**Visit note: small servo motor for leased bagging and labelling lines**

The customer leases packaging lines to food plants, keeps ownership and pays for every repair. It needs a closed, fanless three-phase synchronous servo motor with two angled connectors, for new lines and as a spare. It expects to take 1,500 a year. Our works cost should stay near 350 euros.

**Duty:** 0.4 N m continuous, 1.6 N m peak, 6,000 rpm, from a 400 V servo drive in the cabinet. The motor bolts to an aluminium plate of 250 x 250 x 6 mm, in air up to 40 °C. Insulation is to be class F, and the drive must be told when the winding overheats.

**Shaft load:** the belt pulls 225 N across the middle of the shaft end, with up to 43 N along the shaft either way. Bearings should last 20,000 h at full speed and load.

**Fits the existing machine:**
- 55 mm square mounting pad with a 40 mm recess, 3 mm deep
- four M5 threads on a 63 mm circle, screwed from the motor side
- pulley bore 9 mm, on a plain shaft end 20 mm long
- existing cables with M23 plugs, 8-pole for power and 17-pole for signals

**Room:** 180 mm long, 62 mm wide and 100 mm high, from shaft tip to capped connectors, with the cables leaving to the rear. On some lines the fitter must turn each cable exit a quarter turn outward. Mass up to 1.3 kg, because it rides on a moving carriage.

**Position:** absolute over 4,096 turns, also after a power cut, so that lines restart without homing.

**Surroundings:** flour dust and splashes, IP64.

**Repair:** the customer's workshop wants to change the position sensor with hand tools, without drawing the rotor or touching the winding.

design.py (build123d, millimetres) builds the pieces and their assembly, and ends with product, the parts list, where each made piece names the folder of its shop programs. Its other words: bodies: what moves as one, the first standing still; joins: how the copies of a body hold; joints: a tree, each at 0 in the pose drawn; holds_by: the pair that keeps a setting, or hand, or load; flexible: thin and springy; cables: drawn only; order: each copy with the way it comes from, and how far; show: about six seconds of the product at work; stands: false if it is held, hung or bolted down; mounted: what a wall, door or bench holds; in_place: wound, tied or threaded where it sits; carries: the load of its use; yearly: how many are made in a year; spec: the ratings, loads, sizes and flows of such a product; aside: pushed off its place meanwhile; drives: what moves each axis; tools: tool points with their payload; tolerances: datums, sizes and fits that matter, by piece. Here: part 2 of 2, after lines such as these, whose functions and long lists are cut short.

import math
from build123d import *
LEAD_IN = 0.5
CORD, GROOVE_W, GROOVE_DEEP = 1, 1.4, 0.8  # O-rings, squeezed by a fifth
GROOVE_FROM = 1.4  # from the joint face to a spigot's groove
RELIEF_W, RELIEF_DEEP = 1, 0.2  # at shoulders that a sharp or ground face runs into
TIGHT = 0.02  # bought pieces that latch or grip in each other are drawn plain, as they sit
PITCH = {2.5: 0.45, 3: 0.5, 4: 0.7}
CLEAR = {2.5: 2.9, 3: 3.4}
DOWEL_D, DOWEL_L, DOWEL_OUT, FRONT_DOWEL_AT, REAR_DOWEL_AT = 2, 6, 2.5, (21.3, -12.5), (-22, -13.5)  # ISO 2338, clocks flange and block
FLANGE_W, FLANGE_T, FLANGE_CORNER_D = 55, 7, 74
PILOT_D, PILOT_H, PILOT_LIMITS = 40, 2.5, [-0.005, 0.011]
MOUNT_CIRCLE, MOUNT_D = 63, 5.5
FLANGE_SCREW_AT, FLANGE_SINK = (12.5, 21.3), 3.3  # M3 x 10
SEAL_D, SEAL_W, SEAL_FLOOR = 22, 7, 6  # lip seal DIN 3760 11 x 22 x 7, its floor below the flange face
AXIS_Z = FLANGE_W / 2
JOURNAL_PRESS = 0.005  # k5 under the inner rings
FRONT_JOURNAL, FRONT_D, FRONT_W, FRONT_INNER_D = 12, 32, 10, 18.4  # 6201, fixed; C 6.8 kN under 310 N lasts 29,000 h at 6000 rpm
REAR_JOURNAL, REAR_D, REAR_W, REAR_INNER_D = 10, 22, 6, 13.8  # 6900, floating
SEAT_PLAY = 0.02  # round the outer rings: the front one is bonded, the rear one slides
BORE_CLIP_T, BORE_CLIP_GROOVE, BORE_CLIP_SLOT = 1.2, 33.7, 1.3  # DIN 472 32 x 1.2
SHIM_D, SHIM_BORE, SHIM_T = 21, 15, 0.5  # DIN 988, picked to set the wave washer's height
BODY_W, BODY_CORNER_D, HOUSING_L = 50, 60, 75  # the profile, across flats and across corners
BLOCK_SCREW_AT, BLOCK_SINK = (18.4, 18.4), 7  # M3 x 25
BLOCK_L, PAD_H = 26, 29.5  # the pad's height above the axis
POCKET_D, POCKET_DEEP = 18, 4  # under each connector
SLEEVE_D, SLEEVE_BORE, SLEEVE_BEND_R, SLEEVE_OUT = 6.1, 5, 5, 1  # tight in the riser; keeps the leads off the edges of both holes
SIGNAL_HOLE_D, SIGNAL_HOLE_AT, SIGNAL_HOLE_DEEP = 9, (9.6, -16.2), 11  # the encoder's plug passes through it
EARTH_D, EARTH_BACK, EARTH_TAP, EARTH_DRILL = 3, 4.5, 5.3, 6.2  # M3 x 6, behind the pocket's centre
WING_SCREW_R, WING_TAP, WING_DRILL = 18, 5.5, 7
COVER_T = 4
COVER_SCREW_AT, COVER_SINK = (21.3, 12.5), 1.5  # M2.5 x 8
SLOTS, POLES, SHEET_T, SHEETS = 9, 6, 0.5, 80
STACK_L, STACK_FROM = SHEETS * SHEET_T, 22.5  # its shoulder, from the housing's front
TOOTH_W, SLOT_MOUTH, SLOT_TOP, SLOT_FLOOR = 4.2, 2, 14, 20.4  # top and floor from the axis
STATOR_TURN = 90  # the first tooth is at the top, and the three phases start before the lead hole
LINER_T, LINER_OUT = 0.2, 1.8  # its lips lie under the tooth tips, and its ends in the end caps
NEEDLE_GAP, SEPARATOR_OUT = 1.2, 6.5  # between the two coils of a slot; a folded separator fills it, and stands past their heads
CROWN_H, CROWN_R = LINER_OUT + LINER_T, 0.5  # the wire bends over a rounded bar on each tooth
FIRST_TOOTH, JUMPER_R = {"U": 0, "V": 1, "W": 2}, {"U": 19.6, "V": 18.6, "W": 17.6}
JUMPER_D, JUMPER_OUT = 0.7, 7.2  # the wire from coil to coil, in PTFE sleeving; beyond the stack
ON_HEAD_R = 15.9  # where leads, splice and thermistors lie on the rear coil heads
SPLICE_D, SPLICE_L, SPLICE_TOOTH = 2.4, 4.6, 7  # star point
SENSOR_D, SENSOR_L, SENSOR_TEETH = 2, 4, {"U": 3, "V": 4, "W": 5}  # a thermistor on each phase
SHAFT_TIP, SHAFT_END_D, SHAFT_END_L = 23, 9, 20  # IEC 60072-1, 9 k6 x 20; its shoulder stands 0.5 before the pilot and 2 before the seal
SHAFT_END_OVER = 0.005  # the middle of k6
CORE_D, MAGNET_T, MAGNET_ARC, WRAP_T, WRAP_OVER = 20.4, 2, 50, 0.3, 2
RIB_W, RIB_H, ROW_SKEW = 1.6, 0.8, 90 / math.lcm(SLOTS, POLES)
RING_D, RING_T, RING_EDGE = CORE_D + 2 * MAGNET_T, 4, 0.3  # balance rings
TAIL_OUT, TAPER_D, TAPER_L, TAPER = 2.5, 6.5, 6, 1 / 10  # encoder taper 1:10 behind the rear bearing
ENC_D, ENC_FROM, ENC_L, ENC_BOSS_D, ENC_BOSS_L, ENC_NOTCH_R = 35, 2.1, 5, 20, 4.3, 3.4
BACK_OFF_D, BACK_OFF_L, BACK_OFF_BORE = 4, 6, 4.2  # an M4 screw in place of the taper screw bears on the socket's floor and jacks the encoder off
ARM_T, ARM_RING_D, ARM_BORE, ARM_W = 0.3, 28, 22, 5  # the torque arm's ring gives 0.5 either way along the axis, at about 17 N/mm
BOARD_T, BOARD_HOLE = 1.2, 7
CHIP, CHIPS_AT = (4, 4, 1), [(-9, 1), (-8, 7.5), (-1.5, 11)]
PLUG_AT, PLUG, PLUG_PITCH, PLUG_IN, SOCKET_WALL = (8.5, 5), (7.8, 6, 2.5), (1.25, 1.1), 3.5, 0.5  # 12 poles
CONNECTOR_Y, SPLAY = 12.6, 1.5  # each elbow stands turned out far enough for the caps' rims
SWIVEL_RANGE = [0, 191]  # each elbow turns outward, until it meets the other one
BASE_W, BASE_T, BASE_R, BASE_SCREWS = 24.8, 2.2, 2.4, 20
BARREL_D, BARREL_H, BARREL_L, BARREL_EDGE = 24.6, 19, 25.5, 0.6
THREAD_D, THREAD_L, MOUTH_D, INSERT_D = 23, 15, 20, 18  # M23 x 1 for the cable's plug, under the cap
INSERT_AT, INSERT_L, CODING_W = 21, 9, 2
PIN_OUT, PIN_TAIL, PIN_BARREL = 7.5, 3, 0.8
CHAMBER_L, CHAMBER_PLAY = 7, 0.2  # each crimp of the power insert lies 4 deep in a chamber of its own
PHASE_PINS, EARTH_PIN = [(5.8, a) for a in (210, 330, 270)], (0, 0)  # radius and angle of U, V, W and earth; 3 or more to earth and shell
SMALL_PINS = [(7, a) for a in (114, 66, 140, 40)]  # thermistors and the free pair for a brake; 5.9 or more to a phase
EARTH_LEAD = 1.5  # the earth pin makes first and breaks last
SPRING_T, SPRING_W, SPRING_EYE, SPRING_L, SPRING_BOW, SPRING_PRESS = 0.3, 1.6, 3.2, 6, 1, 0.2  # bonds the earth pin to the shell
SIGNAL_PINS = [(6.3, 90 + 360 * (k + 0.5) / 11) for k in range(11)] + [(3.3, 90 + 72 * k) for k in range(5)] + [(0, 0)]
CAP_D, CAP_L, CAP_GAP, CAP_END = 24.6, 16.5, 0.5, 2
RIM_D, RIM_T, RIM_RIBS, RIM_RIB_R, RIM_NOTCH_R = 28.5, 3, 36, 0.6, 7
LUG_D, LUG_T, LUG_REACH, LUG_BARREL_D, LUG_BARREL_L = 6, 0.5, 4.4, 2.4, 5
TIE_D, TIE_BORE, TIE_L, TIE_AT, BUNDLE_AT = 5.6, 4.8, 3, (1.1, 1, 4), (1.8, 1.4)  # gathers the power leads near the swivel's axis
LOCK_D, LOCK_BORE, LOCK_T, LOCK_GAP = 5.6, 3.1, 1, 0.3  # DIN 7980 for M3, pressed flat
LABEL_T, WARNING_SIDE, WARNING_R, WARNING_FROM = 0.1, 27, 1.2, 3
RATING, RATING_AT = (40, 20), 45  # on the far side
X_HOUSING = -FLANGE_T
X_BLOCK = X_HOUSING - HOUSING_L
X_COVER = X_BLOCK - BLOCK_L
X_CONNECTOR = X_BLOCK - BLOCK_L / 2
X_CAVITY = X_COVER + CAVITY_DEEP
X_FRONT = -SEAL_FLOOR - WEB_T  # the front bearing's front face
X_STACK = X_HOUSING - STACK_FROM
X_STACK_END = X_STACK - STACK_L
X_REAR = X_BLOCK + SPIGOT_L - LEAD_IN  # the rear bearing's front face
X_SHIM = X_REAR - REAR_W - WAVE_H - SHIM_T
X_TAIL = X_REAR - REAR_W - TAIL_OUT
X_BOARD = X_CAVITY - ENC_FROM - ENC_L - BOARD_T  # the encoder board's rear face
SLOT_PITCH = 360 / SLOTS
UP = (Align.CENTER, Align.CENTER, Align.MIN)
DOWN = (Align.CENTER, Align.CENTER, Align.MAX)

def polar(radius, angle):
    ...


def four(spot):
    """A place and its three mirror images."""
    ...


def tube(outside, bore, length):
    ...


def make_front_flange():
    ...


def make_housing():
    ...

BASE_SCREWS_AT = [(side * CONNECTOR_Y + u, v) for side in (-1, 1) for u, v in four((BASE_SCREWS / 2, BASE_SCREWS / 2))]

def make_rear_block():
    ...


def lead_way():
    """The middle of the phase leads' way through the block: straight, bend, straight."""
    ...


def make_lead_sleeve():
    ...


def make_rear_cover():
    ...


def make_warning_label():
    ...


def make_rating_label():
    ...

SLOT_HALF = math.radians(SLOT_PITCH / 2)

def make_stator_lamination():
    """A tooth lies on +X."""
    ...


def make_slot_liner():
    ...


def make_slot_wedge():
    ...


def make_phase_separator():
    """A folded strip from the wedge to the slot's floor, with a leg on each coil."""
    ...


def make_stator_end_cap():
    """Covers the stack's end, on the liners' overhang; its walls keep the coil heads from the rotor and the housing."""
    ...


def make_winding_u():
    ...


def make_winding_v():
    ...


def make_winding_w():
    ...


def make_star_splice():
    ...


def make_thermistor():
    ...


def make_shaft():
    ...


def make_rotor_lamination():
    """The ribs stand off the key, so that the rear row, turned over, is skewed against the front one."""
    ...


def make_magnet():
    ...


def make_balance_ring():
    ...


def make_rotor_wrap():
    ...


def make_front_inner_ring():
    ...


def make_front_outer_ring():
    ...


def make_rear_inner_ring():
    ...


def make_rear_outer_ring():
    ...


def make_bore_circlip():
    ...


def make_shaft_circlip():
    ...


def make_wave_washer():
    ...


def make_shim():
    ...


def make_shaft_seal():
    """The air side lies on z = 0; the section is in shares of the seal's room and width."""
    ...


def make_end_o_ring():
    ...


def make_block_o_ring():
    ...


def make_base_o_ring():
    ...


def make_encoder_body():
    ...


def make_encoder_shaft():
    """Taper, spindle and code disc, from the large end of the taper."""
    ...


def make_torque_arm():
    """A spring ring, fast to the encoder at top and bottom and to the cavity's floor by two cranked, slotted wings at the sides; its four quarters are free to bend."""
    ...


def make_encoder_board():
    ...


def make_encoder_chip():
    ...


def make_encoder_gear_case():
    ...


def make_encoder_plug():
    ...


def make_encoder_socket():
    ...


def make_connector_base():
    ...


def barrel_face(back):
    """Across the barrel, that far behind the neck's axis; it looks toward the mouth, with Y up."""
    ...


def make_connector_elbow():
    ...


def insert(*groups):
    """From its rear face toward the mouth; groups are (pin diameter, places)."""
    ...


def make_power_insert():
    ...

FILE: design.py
def make_earth_spring():
    """Its eye grips the earth pin, and its bowed leg presses on the shell's bore."""
    crest = INSERT_D / 2 + SPRING_PRESS
    back = [(crest - SPRING_BOW, SPRING_T), (crest, -0.7 * SPRING_L), (crest - SPRING_BOW, -SPRING_L)]
    with BuildPart() as spring:
        with BuildSketch(Plane.YZ):
            Polygon((0, 0), (0, SPRING_T), *back, *[(y - SPRING_T, min(z, 0)) for y, z in reversed(back)], align=None)
        extrude(amount=SPRING_W / 2, both=True)
        Cylinder(SPRING_EYE / 2, SPRING_T, align=UP)
        Hole((2 - TIGHT) / 2)
    return spring.part


def make_signal_insert():
    return insert((1, SIGNAL_PINS))


def contact(d, longer=0.0):
    with BuildPart() as pin:
        Cylinder(d / 2, INSERT_L + PIN_OUT + longer, align=UP)
        chamfer(pin.edges().sort_by(Axis.Z)[-1], d / 4)
        Cylinder((d + PIN_BARREL) / 2, PIN_TAIL, align=DOWN)  # crimp barrel
    return pin.part


def make_power_contact():
    return contact(2)


def make_earth_contact():
    return contact(2, EARTH_LEAD)


def make_signal_contact():
    return contact(1)


def make_connector_cap():
    """From its open end; the ribbed rim has three notches."""
    with BuildPart() as cap:
        Cylinder(CAP_D / 2, CAP_L, align=UP)
        with BuildSketch(Plane.XY.offset(CAP_L - RIM_T)):
            Circle(RIM_D / 2)
            with PolarLocations(RIM_D / 2 + RIM_RIB_R / 3, RIM_RIBS, 180 / RIM_RIBS):
                Circle(RIM_RIB_R, mode=Mode.SUBTRACT)
            with PolarLocations(BARREL_D / 2 + RIM_NOTCH_R, 3):
                Circle(RIM_NOTCH_R, mode=Mode.SUBTRACT)
        extrude(amount=RIM_T)
        Cylinder((THREAD_D - 2 * TIGHT) / 2, CAP_L - CAP_END, align=UP, mode=Mode.SUBTRACT)
    return cap.part


def make_earth_lug():
    with BuildPart() as lug:
        with BuildSketch():
            Circle(LUG_D / 2)
            Rectangle(LUG_REACH, LUG_BARREL_D - LUG_T, align=(Align.MIN, Align.CENTER))
            Circle(CLEAR[EARTH_D] / 2, mode=Mode.SUBTRACT)
        extrude(amount=LUG_T)
        with Locations((LUG_REACH, 0, 0)):
            Cylinder(LUG_BARREL_D / 2, LUG_BARREL_L, align=UP)
    return lug.part


def make_lead_tie():
    return tube(TIE_D, TIE_BORE, TIE_L)


def make_lock_washer():
    with BuildPart() as washer:
        add(tube(LOCK_D, LOCK_BORE, LOCK_T))
        Box(LOCK_D, LOCK_GAP, LOCK_T, align=(Align.MAX, Align.CENTER, Align.MIN), mode=Mode.SUBTRACT)
    return washer.part


# ---------------------------------------------------------------- screws and pins

CAP_HEAD = {2.5: (4.5, 2.5, 2), 3: (5.5, 3, 2.5)}  # ISO 4762: across, high, key
BUTTON_HEAD = (4.7, 1.4, 1.5)  # ISO 7380, M2.5


def screw(d, length, button=False):
    across, high, key = BUTTON_HEAD if button else CAP_HEAD[d]
    with BuildPart() as body:
        Cylinder(across / 2, high, align=UP)
        fillet(body.edges().sort_by(Axis.Z)[-1], 0.8 * high if button else d / 10)
        Cylinder(d / 2, length, align=DOWN)
        chamfer(body.edges().sort_by(Axis.Z)[0], 0.12 * d)
        with BuildSketch(Plane.XY.offset(high)):
            RegularPolygon(key / 2, 6, major_radius=False)
        extrude(amount=-0.55 * high, mode=Mode.SUBTRACT)
    return body.part


def make_flange_screw():
    return screw(3, 10)


def make_long_screw():
    return screw(3, 25)


def make_base_screw():
    return screw(2.5, 6)


def make_wing_screw():
    return screw(2.5, 5)


def make_earth_screw():
    return screw(EARTH_D, 6)


def make_cover_screw():
    return screw(2.5, 8, button=True)


def make_dowel():
    with BuildPart() as pin:
        Cylinder(DOWEL_D / 2, DOWEL_L, align=UP)
        chamfer(pin.edges().filter_by(GeomType.CIRCLE), DOWEL_D / 10)
    return pin.part


# ---------------------------------------------------------------- places

PAD_Z = AXIS_Z + PAD_H
FLIP = Rot(180, 0, 0)


def spot(x, across=0.0, up=0.0):
    return Vector(x, across, AXIS_Z + up)


def at(x, across=0.0, up=0.0, turn=0.0):
    """A piece on or beside the motor's axis, with its Z toward the drive end."""
    return Plane(spot(x, across, up), x_dir=(0, 1, 0), z_dir=(1, 0, 0)).location * Rot(0, 0, turn)


def seat(side):
    """A connector's seat: power at -1, encoder at +1."""
    return Pos(X_CONNECTOR, side * CONNECTOR_Y, PAD_Z)


def swivel(side):
    return seat(side) * Rot(0, 0, -side * SPLAY)


def in_barrel(side, back=INSERT_AT, place=(0, 0)):
    return swivel(side) * barrel_face(back).location * Pos(*polar(*place))


def on_head(tooth):
    """On the sloping top of that tooth's rear coil head."""
    high = CROWN_H + ON_HEAD_R * math.tan(SLOT_HALF) - NEEDLE_GAP / 2 / math.cos(SLOT_HALF) - TOOTH_W / 2 - LINER_T
    return at(X_STACK_END - high, turn=STATOR_TURN + tooth * SLOT_PITCH) * Pos(ON_HEAD_R, 0, 0) * Rot(0, SLOT_PITCH / 2, 0)


X_MIDDLE = X_STACK - STACK_L / 2
X_PLUG = X_BOARD - SOCKET_WALL - PLUG[2] / 2
RING_MIDDLE = GROOVE_FROM + GROOVE_W / 2
EARTH = Pos(X_CONNECTOR - EARTH_BACK, -CONNECTOR_Y, PAD_Z - POCKET_DEEP)  # the lug's barrel stands on the swivel's axis
SLOT_TURNS = [STATOR_TURN + (k + 0.5) * SLOT_PITCH for k in range(SLOTS)]
ROW = SHEETS // 2

if __name__ == "__main__":
    stator_sheet, rotor_sheet, liner, wedge, magnet = make_stator_lamination(), make_rotor_lamination(), make_slot_liner(), make_slot_wedge(), make_magnet()
    balance_ring, end_ring, base_ring, dowel, chip = make_balance_ring(), make_end_o_ring(), make_base_o_ring(), make_dowel(), make_encoder_chip()
    end_cap, separator, thermistor = make_stator_end_cap(), make_phase_separator(), make_thermistor()
    base, elbow, cap, power_pin, signal_pin = make_connector_base(), make_connector_elbow(), make_connector_cap(), make_power_contact(), make_signal_contact()
    flange_screw, long_screw, base_screw, wing_screw, cover_screw = make_flange_screw(), make_long_screw(), make_base_screw(), make_wing_screw(), make_cover_screw()
    assembly = Compound(children=[
        at(X_HOUSING) * make_housing(),  # Housing-1
        at(0) * make_front_flange(),  # Front flange-1
        at(X_BLOCK) * make_rear_block(),  # Rear block-1
        at(X_COVER) * make_rear_cover(),  # Rear cover-1
        *[at(x, *p) * dowel for x, p in ((X_HOUSING + DOWEL_OUT - DOWEL_L, FRONT_DOWEL_AT), (X_BLOCK - DOWEL_OUT, REAR_DOWEL_AT))],  # Dowel
        *[at(-FLANGE_SINK, *p) * flange_screw for p in four(FLANGE_SCREW_AT)],  # Flange screw
        *[at(X_COVER + BLOCK_SINK, *p) * FLIP * long_screw for p in four(BLOCK_SCREW_AT)],  # Block screw
        *[at(X_COVER - COVER_T + COVER_SINK, *p) * FLIP * cover_screw for p in four(COVER_SCREW_AT)],  # Cover screw
        *[at(x) * end_ring for x in (X_HOUSING - RING_MIDDLE, X_COVER + RING_MIDDLE)],  # End O-ring
        at(X_BLOCK + RING_MIDDLE) * make_block_o_ring(),  # Block O-ring-1
        *[at(X_STACK - (k + 1) * SHEET_T, turn=STATOR_TURN) * stator_sheet for k in range(SHEETS)],  # Stator lamination
        *[at(X_MIDDLE, turn=turn) * liner for turn in SLOT_TURNS],  # Slot liner
        *[at(X_MIDDLE, turn=turn) * wedge for turn in SLOT_TURNS],  # Slot wedge
        *[at(X_MIDDLE, turn=turn) * separator for turn in SLOT_TURNS],  # Phase separator
        at(X_STACK, turn=STATOR_TURN) * end_cap,  # Stator end cap-1
        at(X_STACK_END, turn=STATOR_TURN) * FLIP * end_cap,  # Stator end cap-2
        at(X_MIDDLE, turn=STATOR_TURN) * make_winding_u(),  # Winding U-1
        at(X_MIDDLE, turn=STATOR_TURN) * make_winding_v(),  # Winding V-1
        at(X_MIDDLE, turn=STATOR_TURN) * make_winding_w(),  # Winding W-1
        on_head(SPLICE_TOOTH) * make_star_splice(),  # Star splice-1
        *[on_head(tooth) * thermistor for tooth in SENSOR_TEETH.values()],  # Thermistor
        at(0) * make_shaft(),  # Shaft-1
        *[at(x) * balance_ring for x in (X_STACK, X_STACK_END - RING_T)],  # Balance ring
        *[at(X_STACK - (k + 1) * SHEET_T) * rotor_sheet for k in range(ROW)],  # Rotor lamination
        *[at(X_MIDDLE - k * SHEET_T) * FLIP * rotor_sheet for k in range(ROW)],  # Rotor lamination
        *[at(x, turn=skew + k * 360 / POLES) * magnet for x, skew in ((X_MIDDLE, ROW_SKEW), (X_STACK_END, -ROW_SKEW)) for k in range(POLES)],  # Magnet
        at(X_STACK_END - WRAP_OVER) * make_rotor_wrap(),  # Rotor wrap-1
        at(X_FRONT - FRONT_W) * make_front_inner_ring(),  # Front bearing inner ring-1
        at(X_FRONT - FRONT_W) * make_front_outer_ring(),  # Front bearing outer ring-1
        at(X_REAR - REAR_W) * make_rear_inner_ring(),  # Rear bearing inner ring-1
        at(X_REAR - REAR_W) * make_rear_outer_ring(),  # Rear bearing outer ring-1
        at(X_FRONT - FRONT_W - BORE_CLIP_T) * make_bore_circlip(),  # Bore circlip-1
        at(X_FRONT) * make_shaft_circlip(),  # Shaft circlip-1
        at(X_SHIM) * make_shim(),  # Shim-1
        at(X_SHIM + SHIM_T) * make_wave_washer(),  # Wave washer-1
        at(SEAL_W - SEAL_FLOOR) * FLIP * make_shaft_seal(),  # Shaft seal-1
        at(X_CAVITY - ENC_FROM) * make_encoder_body(),  # Encoder body-1
        at(X_TAIL) * make_encoder_shaft(),  # Encoder shaft-1
        at(X_CAVITY) * make_torque_arm(),  # Encoder torque arm-1
        at(X_BOARD) * make_encoder_board(),  # Encoder board-1
        *[at(X_BOARD, *p) * chip for p in CHIPS_AT],  # Encoder chip
        at(X_BOARD) * make_encoder_gear_case(),  # Encoder gear case-1
        at(X_PLUG, *PLUG_AT) * make_encoder_socket(),  # Encoder socket-1
        at(X_PLUG, *PLUG_AT) * make_encoder_plug(),  # Encoder plug-1
        at(X_BOARD + BOARD_T + LEAD_IN) * FLIP * long_screw,  # Taper screw-1
        *[at(X_CAVITY - ARM_T, side * WING_SCREW_R) * FLIP * wing_screw for side in (-1, 1)],  # Wing screw
        EARTH * make_earth_lug(),  # Earth lug-1
        EARTH * Pos(0, 0, LUG_T) * make_lock_washer(),  # Lock washer-1
        EARTH * Pos(0, 0, LUG_T + LOCK_T) * make_earth_screw(),  # Earth screw-1
        at(X_BLOCK) * make_lead_sleeve(),  # Lead sleeve-1
        seat(-1) * Pos(*TIE_AT) * make_lead_tie(),  # Lead tie-1
        *[seat(side) * Pos(0, 0, GROOVE_DEEP / 2) * base_ring for side in (-1, 1)],  # Base O-ring
        *[seat(side) * base for side in (-1, 1)],  # Connector base
        *[Pos(X_CONNECTOR + along, across, PAD_Z + BASE_T) * base_screw for across, along in BASE_SCREWS_AT],  # Base screw
        *[swivel(side) * elbow for side in (-1, 1)],  # Connector elbow
        in_barrel(-1) * make_power_insert(),  # Power insert-1
        in_barrel(1) * make_signal_insert(),  # Signal insert-1
        *[in_barrel(-1, place=p) * power_pin for p in PHASE_PINS],  # Power contact
        in_barrel(-1, place=EARTH_PIN) * make_earth_contact(),  # Earth contact-1
        in_barrel(-1, place=EARTH_PIN) * make_earth_spring(),  # Earth spring-1
        *[in_barrel(side, place=p) * signal_pin for side, places in ((-1, SMALL_PINS), (1, SIGNAL_PINS)) for p in places],  # Signal contact
        *[in_barrel(side, BARREL_L + CAP_GAP) * Rot(0, 0, 180) * cap for side in (-1, 1)],  # Connector cap
        Pos(X_HOUSING - WARNING_FROM, 0, AXIS_Z + BODY_W / 2) * Rot(0, 0, 90) * make_warning_label(),  # Warning label-1
        Pos(-RATING_AT, BODY_W / 2, AXIS_Z) * Rot(-90, 0, 0) * make_rating_label(),  # Rating label-1
    ])


# ---------------------------------------------------------------- leads


def station(place, way, body="frame"):
    return [body, list(place), list(Vector(way).normalized())]


def lead(d, colour, *stations):
    """A wire through stations of (place, direction), and the body if that is not the frame."""
    return {"d": d, "finish": f"{colour} plastic", "through": [station(*given) for given in stations]}


BACK, FORE, RISE = Vector(-1, 0, 0), Vector(1, 0, 0), Vector(0, 0, 1)
ELBOWS = {-1: "power elbow", 1: "signal elbow"}
MOUTH = {side: BACK.rotate(Axis.Z, -side * SPLAY) for side in ELBOWS}
TURN_R = 5  # of the leads in the elbows
LEAD_OUT, SENSOR_LEAD_D = 7.2, 0.9  # the leads cross the separators that far beyond the stack; the thermistors' are double insulated


def to_contact(side, place, ahead, across):
    """Up the neck, round the elbow and straight into a contact's crimp barrel."""
    chamber, tail = (in_barrel(side, INSERT_AT - behind, place).position for behind in (CHAMBER_L, PIN_TAIL))
    centre = seat(side).position
    neck = Vector(centre.X + ahead, centre.Y + across, tail.Z - TURN_R)
    return [(neck, RISE, ELBOWS[side]), (Vector(neck.X - TURN_R, (neck.Y + tail.Y) / 2, tail.Z), BACK, ELBOWS[side]), *[(end, MOUTH[side], ELBOWS[side]) for end in (chamber, tail)]]


def to_power_contact(place, ahead, across):
    """Through the tie, and on to a contact of the power connector."""
    return [*[((seat(-1) * Pos(ahead, across, TIE_AT[2] + up)).position, RISE) for up in (0, TIE_L)], *to_contact(-1, place, ahead, across)]


def along_heads(tooth):
    """The way of rising tooth numbers."""
    return Vector(0, *polar(1, STATOR_TURN + tooth * SLOT_PITCH + 90))


def through_block(way, across, off, place):
    """Out of the channel, where it ran that way, through the sleeve beside the bundle's middle by across and off, and on to the contact at that place."""
    first, _, last = (at(X_BLOCK) * lead_way()).order_edges()
    mouth, *riser = [(part @ end + Vector(0, across, 0) + (part % end).cross(Vector(0, -off, 0)), part % end) for part, end in ((first, 0), (last, 0), (last, 1))]
    along = along_heads(FIRST_TOOTH["V"]) * way
    return [(mouth[0] - along * SLEEVE_OUT, BACK + along * 0.7), *riser, *to_power_contact(place, BUNDLE_AT[0] + off, BUNDLE_AT[1] + across)]


def over_heads(tooth, way, out=LEAD_OUT, radius=ON_HEAD_R):
    """In the block's channel, over that tooth or between two."""
    return spot(X_STACK_END - out, *polar(radius, STATOR_TURN + tooth * SLOT_PITCH)), along_heads(tooth) * way


def end_of(tooth, length, d, side):
    """One end of the thermistor or splice on that tooth."""
    return (on_head(tooth) * Pos(0, side * length / 2, -d / 2)).position


def phase_lead(phase, colour, across, off):
    """From the phase's first coil to its contact; V starts right before the sleeve."""
    tooth = FIRST_TOOTH[phase]
    way = FIRST_TOOTH["V"] - tooth
    over = [over_heads(tooth + way / 2, way)] if way else []
    return lead(1.1, colour, (on_head(tooth).position, BACK + along_heads(tooth) * way), *over, *through_block(way, across, off, PHASE_PINS[tooth]))


def star_lead(tooth):
    """From a phase's last coil, in PTFE sleeving, into the splice, which lies on the middle one."""
    way = SPLICE_TOOTH - tooth
    if not way:
        start, end = (on_head(tooth) * Pos(0, SPLICE_L, SPLICE_D / 2)).position, end_of(tooth, SPLICE_L, SPLICE_D, 1)
        return lead(JUMPER_D, "yellow", (start, end - start), (end, end - start))
    end = end_of(SPLICE_TOOTH, SPLICE_L, SPLICE_D, -way)
    return lead(JUMPER_D, "yellow", (on_head(tooth).position, BACK + along_heads(tooth) * way), over_heads(tooth + way / 2, way), (end, along_heads(SPLICE_TOOTH) * way - BACK / 2))


def sensor_link(tooth):
    """From one thermistor over the separator to the next."""
    return lead(SENSOR_LEAD_D, "white", (end_of(tooth, SENSOR_L, SENSOR_D, 1), along_heads(tooth) + BACK / 2), over_heads(tooth + 0.5, 1), (end_of(tooth + 1, SENSOR_L, SENSOR_D, -1), along_heads(tooth + 1) - BACK / 2))


def sensor_lead(phase, way, across, off, place):
    """From an end of the thermistor chain round the channel to the sleeve."""
    tooth, last = SENSOR_TEETH[phase], FIRST_TOOTH["V"] + (SLOTS if way > 0 else 0)
    round_about = [over_heads(k, way, LEAD_OUT + 1.2, JUMPER_R["W"]) for k in range(tooth + way, last, way)]
    return lead(SENSOR_LEAD_D, "white", (end_of(tooth, SENSOR_L, SENSOR_D, way), along_heads(tooth) * way + BACK / 2), *round_about, *through_block(way, across, off, place))


def encoder_lead(k, colour):
    """From cavity k of the plug, through the signal hole, to a contact."""
    column, row = k // 2 - 2.5, k % 2 - 0.5
    start = spot(X_PLUG + row * PLUG_PITCH[1], PLUG_AT[0] + column * PLUG_PITCH[0], PLUG_AT[1] + PLUG[1])
    hole = spot(X_BOARD - 1 + row, SIGNAL_HOLE_AT[0] + 0.75 * column, PAD_H - POCKET_DEEP - 7)
    place = sorted(SIGNAL_PINS[:11] + SIGNAL_PINS[-1:], key=lambda p: -polar(*p)[0])[k]
    return lead(0.6, colour, (start, RISE), (hole, RISE), (hole + RISE * 4, RISE), *to_contact(1, place, polar(*place)[1] / 3 - 2, -0.6 * polar(*place)[0]))


def copies(name, count, first=1):
    return [f"{name}-{k}" for k in range(first, first + count)]


def put(names, way, travel):
    return {"put": [names] if isinstance(names, str) else names, "from": list(way), "travel": travel}


STATOR_SHEETS, ROTOR_SHEETS, MAGNETS = copies("Stator lamination", SHEETS), copies("Rotor lamination", SHEETS), copies("Magnet", 2 * POLES)
LINERS, WEDGES, WINDINGS = copies("Slot liner", SLOTS), copies("Slot wedge", SLOTS), [f"Winding {phase}-1" for phase in FIRST_TOOTH]
SEPARATORS, THERMISTORS = copies("Phase separator", SLOTS), copies("Thermistor", len(SENSOR_TEETH))
POWER_CONTACTS = [*copies("Power contact", len(PHASE_PINS)), "Earth contact-1", *copies("Signal contact", len(SMALL_PINS))]
SIGNAL_CONTACTS = copies("Signal contact", len(SIGNAL_PINS), len(SMALL_PINS) + 1)
ENCODER_PARTS = ["Encoder body-1", "Encoder shaft-1", "Encoder torque arm-1", "Encoder board-1", "Encoder gear case-1", "Encoder socket-1", *copies("Encoder chip", len(CHIPS_AT))]
SIGNAL_COLOURS = ["red", "blue", "orange", "white", "violet", "yellow", "grey", "pink", "green", "black", "brown", "cyan"]
ENCODER = "optical multi-turn absolute encoder 35 mm, 512 sine periods, 4096 turns, 1:10 taper with M4 back-off thread, with spring torque arm, to 115 C, 5 V 0.15 A"
WIRE = "enamelled copper wire 0.335 mm, grade 2, class H, wound as a phase of 3 x 100 turns, 400 V 1.05 A"
POWER_INSERT = "M23 power connector insert, 8 poles, 630 V, with contact chambers and earth spring"
RECEPTACLE = "M23 x 1 angled receptacle on a 25 x 25 flange, with sealed friction swivel"
PAINT = "#1b1c1e paint"  # matt; seats, threads, joint faces and the earth point are masked
LOCKED = {"Housing-1": copies("Flange screw", 4) + copies("Block screw", 4), "Rear block-1": copies("Cover screw", 4) + copies("Base screw", 8) + copies("Wing screw", 2), "Shaft-1": ["Taper screw-1"]}

product = {
    "name": "Synchronous servo motor, 55 mm frame, 0.4 N m",
    "yearly": 1500,
    "pieces": {
        "Housing": {"folder": "housing", "material": "aluminium 6061-T6", "finish": PAINT},
        "Front flange": {"folder": "front_flange", "material": "aluminium 6061-T6", "finish": PAINT, "inside": "aluminium"},  # its face and pilot are bare metal too
        "Rear block": {"folder": "rear_block", "material": "aluminium 6063-T6", "finish": PAINT, "inside": "aluminium"},
        "Rear cover": {"folder": "rear_cover", "material": "aluminium 6061-T6", "finish": PAINT},
        "Shaft": {"folder": "shaft", "material": "steel C45", "finish": "bright steel"},
        "Balance ring": {"folder": "balance_ring", "material": "brass C360", "finish": "brass"},  # drilled as the rotor's balance asks
        "Stator lamination": {"folder": "stator_lamination", "material": "electrical steel M400-50A", "finish": "steel"},
        "Rotor lamination": {"folder": "rotor_lamination", "material": "electrical steel M400-50A", "finish": "steel"},
        # liners and separators are of class F laminate NMN, aramid paper on both sides of a polyester film, and are listed by their film
        "Slot liner": {"folder": "slot_liner", "material": "PET", "finish": "#efe6c8 plastic"},
        "Phase separator": {"folder": "phase_separator", "material": "PET", "finish": "#efe6c8 plastic"},
        "Stator end cap": {"folder": "stator_end_cap", "material": "PPS-GF40", "finish": "#4a3b2a plastic"},
        "Slot wedge": {"bought": "slot wedge strip 5 x 0.5, glass epoxy laminate, class F", "material": "FR4", "finish": "#b08a4a plastic", "grams": 0.2},
        **{f"Winding {phase}": {"bought": WIRE, "material": "copper", "finish": "copper", "grams": 26} for phase in FIRST_TOOTH},
        "Lead sleeve": {"bought": "silicone-coated glass sleeving, bore 5, class H", "material": "silicone", "finish": "#b5532a rubber", "grams": 0.2},
        "Lead tie": {"bought": "heat-shrink sleeve, bore 4.8, FKM, class F", "material": "rubber FKM", "finish": "black rubber", "grams": 0.04},
        "Star splice": {"bought": "insulated crimp splice for magnet wire", "material": "brass", "finish": "yellow plastic", "grams": 0.15},
        "Thermistor": {"bought": "bead of a triple PTC winding thermistor, DIN 44082, 130 C, reinforced insulation 4 kV", "material": "epoxy", "finish": "blue plastic", "grams": 0.1},
        "Magnet": {"bought": "NdFeB arc magnet N38SH, R12.2 x R10.2 x 20, 50 deg", "material": "neodymium", "finish": "nickel", "grams": 2.9},  # magnetised on the finished rotor, north and south in turn
        "Rotor wrap": {"bought": "glass banding tape with epoxy, 0.1 x 10", "material": "glass fibre tape", "finish": "#cfc79a plastic", "grams": 1.8},
        # both bearings are sealed, with C3 clearance and grease for 150 C
        "Front bearing inner ring": {"bought": "BEARING 6201"},
        "Front bearing outer ring": {"bought": "BEARING 6201"},
        "Rear bearing inner ring": {"bought": "BEARING 6900"},
        "Rear bearing outer ring": {"bought": "BEARING 6900"},
        "Bore circlip": {"bought": "bore circlip DIN 472 32 x 1.2, groove 33.7 x 1.3", "material": "spring steel", "finish": "blackened spring steel", "grams": 2.277},
        "Shaft circlip": {"bought": "shaft circlip DIN 471 12 x 1, groove 11.5 x 1.1", "material": "spring steel", "finish": "blackened spring steel", "grams": 0.496},
        "Wave washer": {"bought": "wave spring washer for bearing 608, 21.6 x 17.8 x 0.3, 30 N", "material": "spring steel", "finish": "bright steel", "grams": 0.277, "flexible": True},
        "Shim": {"bought": "shim ring 15 x 21 x 0.5, steel, DIN 988", "material": "steel strip, cold rolled", "finish": "steel", "grams": 0.666},
        "Shaft seal": {"bought": "rotary shaft seal 11 x 22 x 7, type A, fkm", "material": "rubber FKM", "finish": "#7a3020 rubber", "grams": 4.4},  # filled with grease, so that the lip doesn't run dry
        "End O-ring": {"bought": "ORING 40x1", "material": "rubber FKM"},
        "Block O-ring": {"bought": "ORING 44x1", "material": "rubber FKM"},
        "Base O-ring": {"bought": "ORING 20x1", "material": "rubber FKM"},
        "Encoder body": {"bought": ENCODER, "material": "aluminium", "finish": "aluminium", "grams": 16},
        "Encoder shaft": {"bought": ENCODER, "material": "stainless steel", "finish": "bright steel", "grams": 6,
                          "threads": [{"male": False, "d": BACK_OFF_D, "pitch": PITCH[BACK_OFF_D], "from": [0, 0, TAPER_L - BACK_OFF_L], "to": [0, 0, TAPER_L]}]},
        "Encoder torque arm": {"bought": ENCODER, "material": "stainless spring steel 301", "finish": "bright steel", "grams": 0.9},
        "Encoder board": {"bought": ENCODER, "material": "FR4", "finish": "#1d6b3a plastic", "grams": 2.5},
        "Encoder chip": {"bought": ENCODER, "material": "epoxy", "finish": "black plastic", "grams": 0.05},
        "Encoder gear case": {"bought": ENCODER, "material": "PPS-GF40", "finish": "black plastic", "grams": 3},
        "Encoder socket": {"bought": ENCODER, "material": "PA6-GF30 V0", "finish": "white plastic", "grams": 0.2},
        "Encoder plug": {"bought": "keyed crimp plug, 2 x 6 poles, 1.25 pitch, 1 A", "material": "PA6-GF30 V0", "finish": "#e6dfc8 plastic", "grams": 0.25},
        "Connector base": {"bought": RECEPTACLE, "material": "zinc", "finish": PAINT, "grams": 8},
        "Connector elbow": {"bought": RECEPTACLE, "material": "zinc", "finish": PAINT, "grams": 62},
        "Power insert": {"bought": POWER_INSERT, "material": "PA6-GF30 V0", "finish": "#d9772b plastic", "grams": 5.3},
        "Earth spring": {"bought": POWER_INSERT, "material": "phosphor bronze", "finish": "tin", "grams": 0.07, "flexible": True},
        "Signal insert": {"bought": "M23 signal connector insert, 17 poles, 125 V", "material": "PA6-GF30 V0", "finish": "#2f7d4a plastic", "grams": 3.6},
        "Power contact": {"bought": "crimp pin contact 2 mm, 30 A", "material": "brass", "finish": "gold", "grams": 0.55},
        "Earth contact": {"bought": "crimp pin contact 2 mm, leading, for earth, 30 A", "material": "brass", "finish": "gold", "grams": 0.59},
        "Signal contact": {"bought": "crimp pin contact 1 mm, 7 A", "material": "brass", "finish": "gold", "grams": 0.16},
        "Connector cap": {"bought": "push-on dust cap for M23", "material": "LDPE", "finish": "#1b1c1e plastic", "grams": 2},
        "Earth lug": {"bought": "crimp ring terminal M3, upright barrel, 0.5 mm2", "material": "copper", "finish": "tin", "grams": 0.3},
        "Lock washer": {"bought": "spring lock washer M3, DIN 7980, square section, 3.1 x 5.6 x 1", "material": "zinc steel", "finish": "zinc steel", "grams": 0.102},
        "Warning label": {"bought": "adhesive warning label, triangle 25 mm", "material": "PET", "finish": "#f0d400 plastic", "grams": 0.05},
        "Rating label": {"bought": "adhesive rating label 40 x 20", "material": "PET", "finish": "#b9bcc0 plastic", "grams": 0.1},
        "Dowel": {"bought": "ISO2338 2x6"},
        "Flange screw": {"bought": "ISO4762 M3x10", "finish": "blackened steel"},
        "Block screw": {"bought": "ISO4762 M3x25", "finish": "blackened steel"},
        "Taper screw": {"bought": "ISO4762 M3x25"},  # draws the taper tight with 0.5 N m; more would strain the journal
        "Cover screw": {"bought": "ISO7380 M2.5x8", "finish": "blackened steel"},
        "Base screw": {"bought": "ISO4762 M2.5x6", "finish": "blackened steel"},
        "Wing screw": {"bought": "ISO4762 M2.5x5"},
        "Earth screw": {"bought": "ISO4762 M3x6"},
    },
    "bodies": {
        "frame": ["Housing-1"],
        "rotor": ["Shaft-1", *copies("Balance ring", 2), *ROTOR_SHEETS, *MAGNETS, "Rotor wrap-1", "Front bearing inner ring-1", "Rear bearing inner ring-1", "Shaft circlip-1", "Encoder shaft-1", "Taper screw-1"],
        "power elbow": ["Connector elbow-1", "Power insert-1", "Earth spring-1", *POWER_CONTACTS, "Connector cap-1"],
        "signal elbow": ["Connector elbow-2", "Signal insert-1", *SIGNAL_CONTACTS, "Connector cap-2"],
    },

    "joins": [
        *[[a, b, "weld"] for a, b in zip(STATOR_SHEETS, STATOR_SHEETS[1:])],  # three seams run along the notches of the whole stack
        *[[sheet, "Housing-1", "press"] for sheet in STATOR_SHEETS[round(RELIEF_W / SHEET_T):]],  # shrunk in at 180 C, with retaining compound
        # the impregnating resin bonds liners, end caps, wires, wedges, separators, splice and thermistors
        *[[liner, STATOR_SHEETS[ROW], "glue"] for liner in LINERS],
        ["Stator end cap-1", STATOR_SHEETS[0], "glue"], ["Stator end cap-2", STATOR_SHEETS[-1], "glue"],
        *[[wedge, liner, "glue"] for wedge, liner in zip(WEDGES, LINERS)],
        *[[WINDINGS[k % len(WINDINGS)], beside, "glue"] for k in range(SLOTS) for beside in (LINERS[k], SEPARATORS[k])],
        ["Star splice-1", "Winding V-1", "glue"], *[[bead, wound, "glue"] for bead, wound in zip(THERMISTORS, WINDINGS)],
        ["Lead sleeve-1", "Rear block-1", "press"],
        *[[ring, "Shaft-1", "press"] for ring in copies("Balance ring", 2)],  # shrunk on hot
        *[[f"{end} bearing inner ring-1", "Shaft-1", "press"] for end in ("Front", "Rear")],
        *[[sheet, "Shaft-1", "glue"] for sheet in ROTOR_SHEETS],
        *[[magnet, ROTOR_SHEETS[ROW // 2 + ROW * (k // POLES)], "glue"] for k, magnet in enumerate(MAGNETS)],
        *[[under, "Rotor wrap-1", "glue"] for under in (*MAGNETS, *copies("Balance ring", 2))],
        ["Front bearing outer ring-1", "Front flange-1", "glue"],  # medium retaining compound: the ring neither creeps when hot nor shuttles in the circlip's play
        ["Shaft seal-1", "Front flange-1", "press"],  # its rubber case is 0.2 larger when free
        *[[dowel, "Housing-1", "press"] for dowel in copies("Dowel", 2)],  # m6 in H7, a light drive fit, and shut in afterwards
        ["Bore circlip-1", "Front flange-1", "snap"], ["Shaft circlip-1", "Shaft-1", "snap"],
        *[[bolt, tapped, "glue"] for tapped, bolts in LOCKED.items() for bolt in bolts],  # medium thread lock
        *[[f"Connector elbow-{k}", f"Connector cap-{k}", "press"] for k in (1, 2)],  # the soft caps are 0.4 smaller when free, and the thread's crests bite into them
        # plug, inserts and contacts latch in by their own barbs, and the inserts have their own seals
        ["Encoder plug-1", "Encoder socket-1", "press"],
        ["Power insert-1", "Connector elbow-1", "press"], ["Signal insert-1", "Connector elbow-2", "press"],
        *[[pin, "Power insert-1", "press"] for pin in POWER_CONTACTS], *[[pin, "Signal insert-1", "press"] for pin in SIGNAL_CONTACTS],
        ["Warning label-1", "Housing-1", "glue"], ["Rating label-1", "Housing-1", "glue"],
    ],
    "joints": [
        {"name": "shaft", "type": "hinge", "on": "frame", "moves": "rotor", "at": list(spot(0)), "axis": list(FORE)},
        # turned by hand when the motor is installed
        *[{"name": f"{name} swivel", "type": "hinge", "on": "frame", "moves": ELBOWS[side], "at": list(seat(side).position), "axis": list(RISE * -side), "range": SWIVEL_RANGE,
           "holds_by": [f"Connector base-{k}", f"Connector elbow-{k}"]} for k, side, name in ((1, -1, "power"), (2, 1, "signal"))],
    ],
    # Direct drive, 6000 rpm: 0.47 N m/A cold and 0.43 hot, less 0.03 N m for seal and bearings and 0.02 for the iron; 29 V for each 1000 rpm; 6.3 ohm a phase cold.
    # Rated, as such motors are, on an aluminium plate of 250 x 250 x 6 in air of 40 C: 1.05 A (12 A/mm2) loses 29 W in the copper, 12 in the iron and 19 by friction.
    # At 1 K/W the case and the encoder reach 100 C, and the winding 120 C of the 155 that class F bears.
    "drives": [{"joint": "shaft", "by": ["Winding U-1", "Magnet-1"], "rated": 0.4, "peak": 1.6, "speed": 36000, "brake": False}],
    "tools": [{"on": "Shaft-1", "at": list(spot(SHAFT_TIP - SHAFT_END_L / 2)), "payload_kg": 23}],  # the load is no mass but 225 N across the middle of the shaft end
    # Rails, all from the servo drive in its cabinet, which also holds the fuses, the current limit and the stop circuit that cuts the phases:
    #   U, V, W: inverter, up to 400 V, 1.05 A steady and 4.1 A peak; three large contacts, ETFE leads of 0.34 mm2 to the windings, whose far ends meet in the star splice
    #   earth: the leading contact, its spring to the elbow, and a green and yellow lead of 0.5 mm2 to the lug on the rear block; bare joint faces and screws carry it to the other pieces
    #   thermistors: the drive's temperature input, 5 V 2 mA; two small contacts of the power connector (the other two are free for a brake), double insulated leads to the three beads in series
    #   encoder: 5 V 0.15 A with sense lines, clock, data, sine and cosine pairs; twelve contacts of the signal connector, leads to the encoder's plug
    # Each lead is 50 longer than drawn, for crimping and for the swivel, and the slack lies in the elbow
    "cables": [
        phase_lead("U", "black", 0.9, 0), phase_lead("V", "brown", -0.9, 0), phase_lead("W", "grey", 0, -0.8),
        lead(1.3, "green", ((EARTH * Pos(LUG_REACH, 0, LUG_BARREL_L)).position, RISE), *to_power_contact(EARTH_PIN, LUG_REACH - EARTH_BACK, 0)),
        sensor_lead("U", -1, -0.5, 1, SMALL_PINS[1]), sensor_link(SENSOR_TEETH["U"]), sensor_link(SENSOR_TEETH["V"]), sensor_lead("W", 1, 0.5, 1, SMALL_PINS[0]),
        *[star_lead(SPLICE_TOOTH + k) for k in (-1, 0, 1)],
        *[encoder_lead(k, colour) for k, colour in enumerate(SIGNAL_COLOURS)],
    ],
    "order": [
        {"group": "stator", "steps": [
            {"put": STATOR_SHEETS[:1]}, *[put(sheet, BACK, 5) for sheet in STATOR_SHEETS[1:]],
            put(LINERS, BACK, 45), put("Stator end cap-1", FORE, 10), put("Stator end cap-2", BACK, 10),
            *[{"put": [phase], "in_place": "wound"} for phase in WINDINGS], put(WEDGES, FORE, 55), put(SEPARATORS, FORE, 60),
            put(["Star splice-1", *THERMISTORS], BACK, 10)]},
        {"group": "rotor", "steps": [
            {"put": ["Shaft-1"]}, put("Balance ring-1", BACK, 65),
            *[put(sheet, BACK, 60) for sheet in ROTOR_SHEETS[:ROW]], put(MAGNETS[:POLES], BACK, 60),
            *[put(sheet, BACK, 45) for sheet in ROTOR_SHEETS[ROW:]], put(MAGNETS[POLES:], BACK, 45),
            put("Balance ring-2", BACK, 30), {"put": ["Rotor wrap-1"], "in_place": "wound"},
            put(["Rear bearing inner ring-1", "Rear bearing outer ring-1"], BACK, 15)]},
        # the seal goes on over a tapered fitting sleeve, which leads its lip past the shaft's shoulder
        {"group": "drive end", "steps": [
            {"put": ["Front flange-1"]}, put(["Front bearing inner ring-1", "Front bearing outer ring-1"], BACK, 15), put("Bore circlip-1", BACK, 10), put("End O-ring-1", BACK, 15),
            put("@rotor", BACK, 50), put("Shaft circlip-1", FORE, 35), put("Shaft seal-1", FORE, 35)]},
        {"group": "rear end", "steps": [{"put": ["Rear block-1"]}, {"put": ["Lead sleeve-1"], "in_place": "threaded"}, put("Block O-ring-1", FORE, 10)]},
        *[{"group": group, "steps": [{"put": [f"Connector base-{k}", f"Connector elbow-{k}"]}, put(f"Base O-ring-{k}", -RISE, 5)]} for k, group in ((1, "power receptacle"), (2, "signal receptacle"))],
        {"group": "power pins", "steps": [{"put": ["Power insert-1", "Earth spring-1"]}, put(POWER_CONTACTS, -MOUTH[-1], 20)]},
        {"group": "signal pins", "steps": [{"put": ["Signal insert-1"]}, put(SIGNAL_CONTACTS, -MOUTH[1], 20)]},
        {"group": "cover", "steps": [{"put": ["Rear cover-1"]}, put("End O-ring-2", FORE, 10)]},
        # the stator drops into the hot housing on a mandrel, with its lug over the notch
        {"put": ["Housing-1"]}, put("@stator", BACK, 70), put("Dowel-1", FORE, 10), put("Dowel-2", BACK, 10),
        # the leads are drawn through the sleeve as the block goes on, and are seen to lie in its channel through the empty bore
        put("@rear end", BACK, 15), put(copies("Block screw", 4), BACK, 35),
        # from here the drive end is up: shim and washer are lowered through the stator, and lie in their seat by their weight
        put("Shim-1", FORE, 85), put("Wave washer-1", FORE, 85),
        # a guide rod, screwed into the shaft's taper socket, runs in a bush in the block's throat, and a press holds the flange: the magnets can't touch the stator
        put("@drive end", FORE, 85), put(copies("Flange screw", 4), FORE, 15),
        put("Earth lug-1", RISE, 10), put("Lock washer-1", RISE, 10), put("Earth screw-1", RISE, 12), {"put": ["Lead tie-1"], "in_place": "threaded"},
        put("@power receptacle", RISE, 10), {**put(copies("Base screw", 4), RISE, 15), "aside": {"Connector elbow-1": [0, 0, 80]}},
        put("@signal receptacle", RISE, 10), {**put(copies("Base screw", 4, 5), RISE, 15), "aside": {"Connector elbow-2": [0, 0, 80]}},
        put("@power pins", MOUTH[-1], 35), put("@signal pins", MOUTH[1], 25),
        # the encoder's zero is set on its taper, trimmed in the wings' slots, and stored in its memory
        put(ENCODER_PARTS, BACK, 32), put("Taper screw-1", BACK, 40), put(copies("Wing screw", 2), BACK, 25),
        {"put": ["Encoder plug-1"], "path": [list(RISE * (PLUG_IN + LEAD_IN)), list(BACK * 12)]},
        put("@cover", BACK, 10), put(copies("Cover screw", 4), BACK, 12),
        put("Warning label-1", RISE, 10), put("Rating label-1", (0, 1, 0), 10), put("Connector cap-1", MOUTH[-1], 20), put("Connector cap-2", MOUTH[1], 20),
    ],
    "show": [{"move": {"shaft": 90}, "seconds": 0.8}, {"move": {"shaft": 270}, "seconds": 1}, {"move": {"shaft": -180}, "seconds": 1.4}, {"move": {"shaft": 1080}, "seconds": 3, "steady": True}],
    "stands": False,
    "mounted": ["Front flange-1"],
    "carries": [{"on": ["Shaft-1"], "newtons": 225}],
    # shaft end, journals and bearing seats are drawn in the middle of their bands: k6, k5 and G7
    "tolerances": {
        "Shaft": {"features": [{"at": [(SHAFT_END_D + SHAFT_END_OVER) / 2, 0, SHAFT_TIP - SHAFT_END_L / 2], "size": "js6"},
                               {"at": [(FRONT_JOURNAL + JOURNAL_PRESS) / 2, 0, X_FRONT - FRONT_W / 2], "size": "js5"},
                               {"at": [(REAR_JOURNAL + JOURNAL_PRESS) / 2, 0, X_REAR - REAR_W / 2], "size": "js5"}]},
        "Front flange": {"features": [{"at": [PILOT_D / 2, 0, PILOT_H / 2], "size": PILOT_LIMITS}, {"at": [(FRONT_D + SEAT_PLAY) / 2, 0, X_FRONT - FRONT_W / 2], "size": "JS7"}]},
        "Rear block": {"features": [{"at": [(REAR_D + SEAT_PLAY) / 2, 0, X_REAR - REAR_W / 2 - X_BLOCK], "size": "JS7"}]},
    },
    "spec": {
        "grams": 1060,
        "size": [SHAFT_TIP - X_CONNECTOR + BARREL_L + CAP_GAP + CAP_L, FLANGE_W, PAD_Z + BARREL_H + RIM_D / 2],
        "mates": [["Front flange-1", f"PCD {MOUNT_CIRCLE}"]],
        "volts": 400, "watts": 250, "ip": 64,
        "loads": [{"on": "Shaft-1", "newtons": 225, "way": [0, 0, -1], "at": list(spot(SHAFT_TIP - SHAFT_END_L / 2))}, {"on": "Shaft-1", "newtons": 43, "way": list(BACK), "at": list(spot(SHAFT_TIP))},
                  {"joint": "shaft", "newton_metres": 1.6}],
    },
}
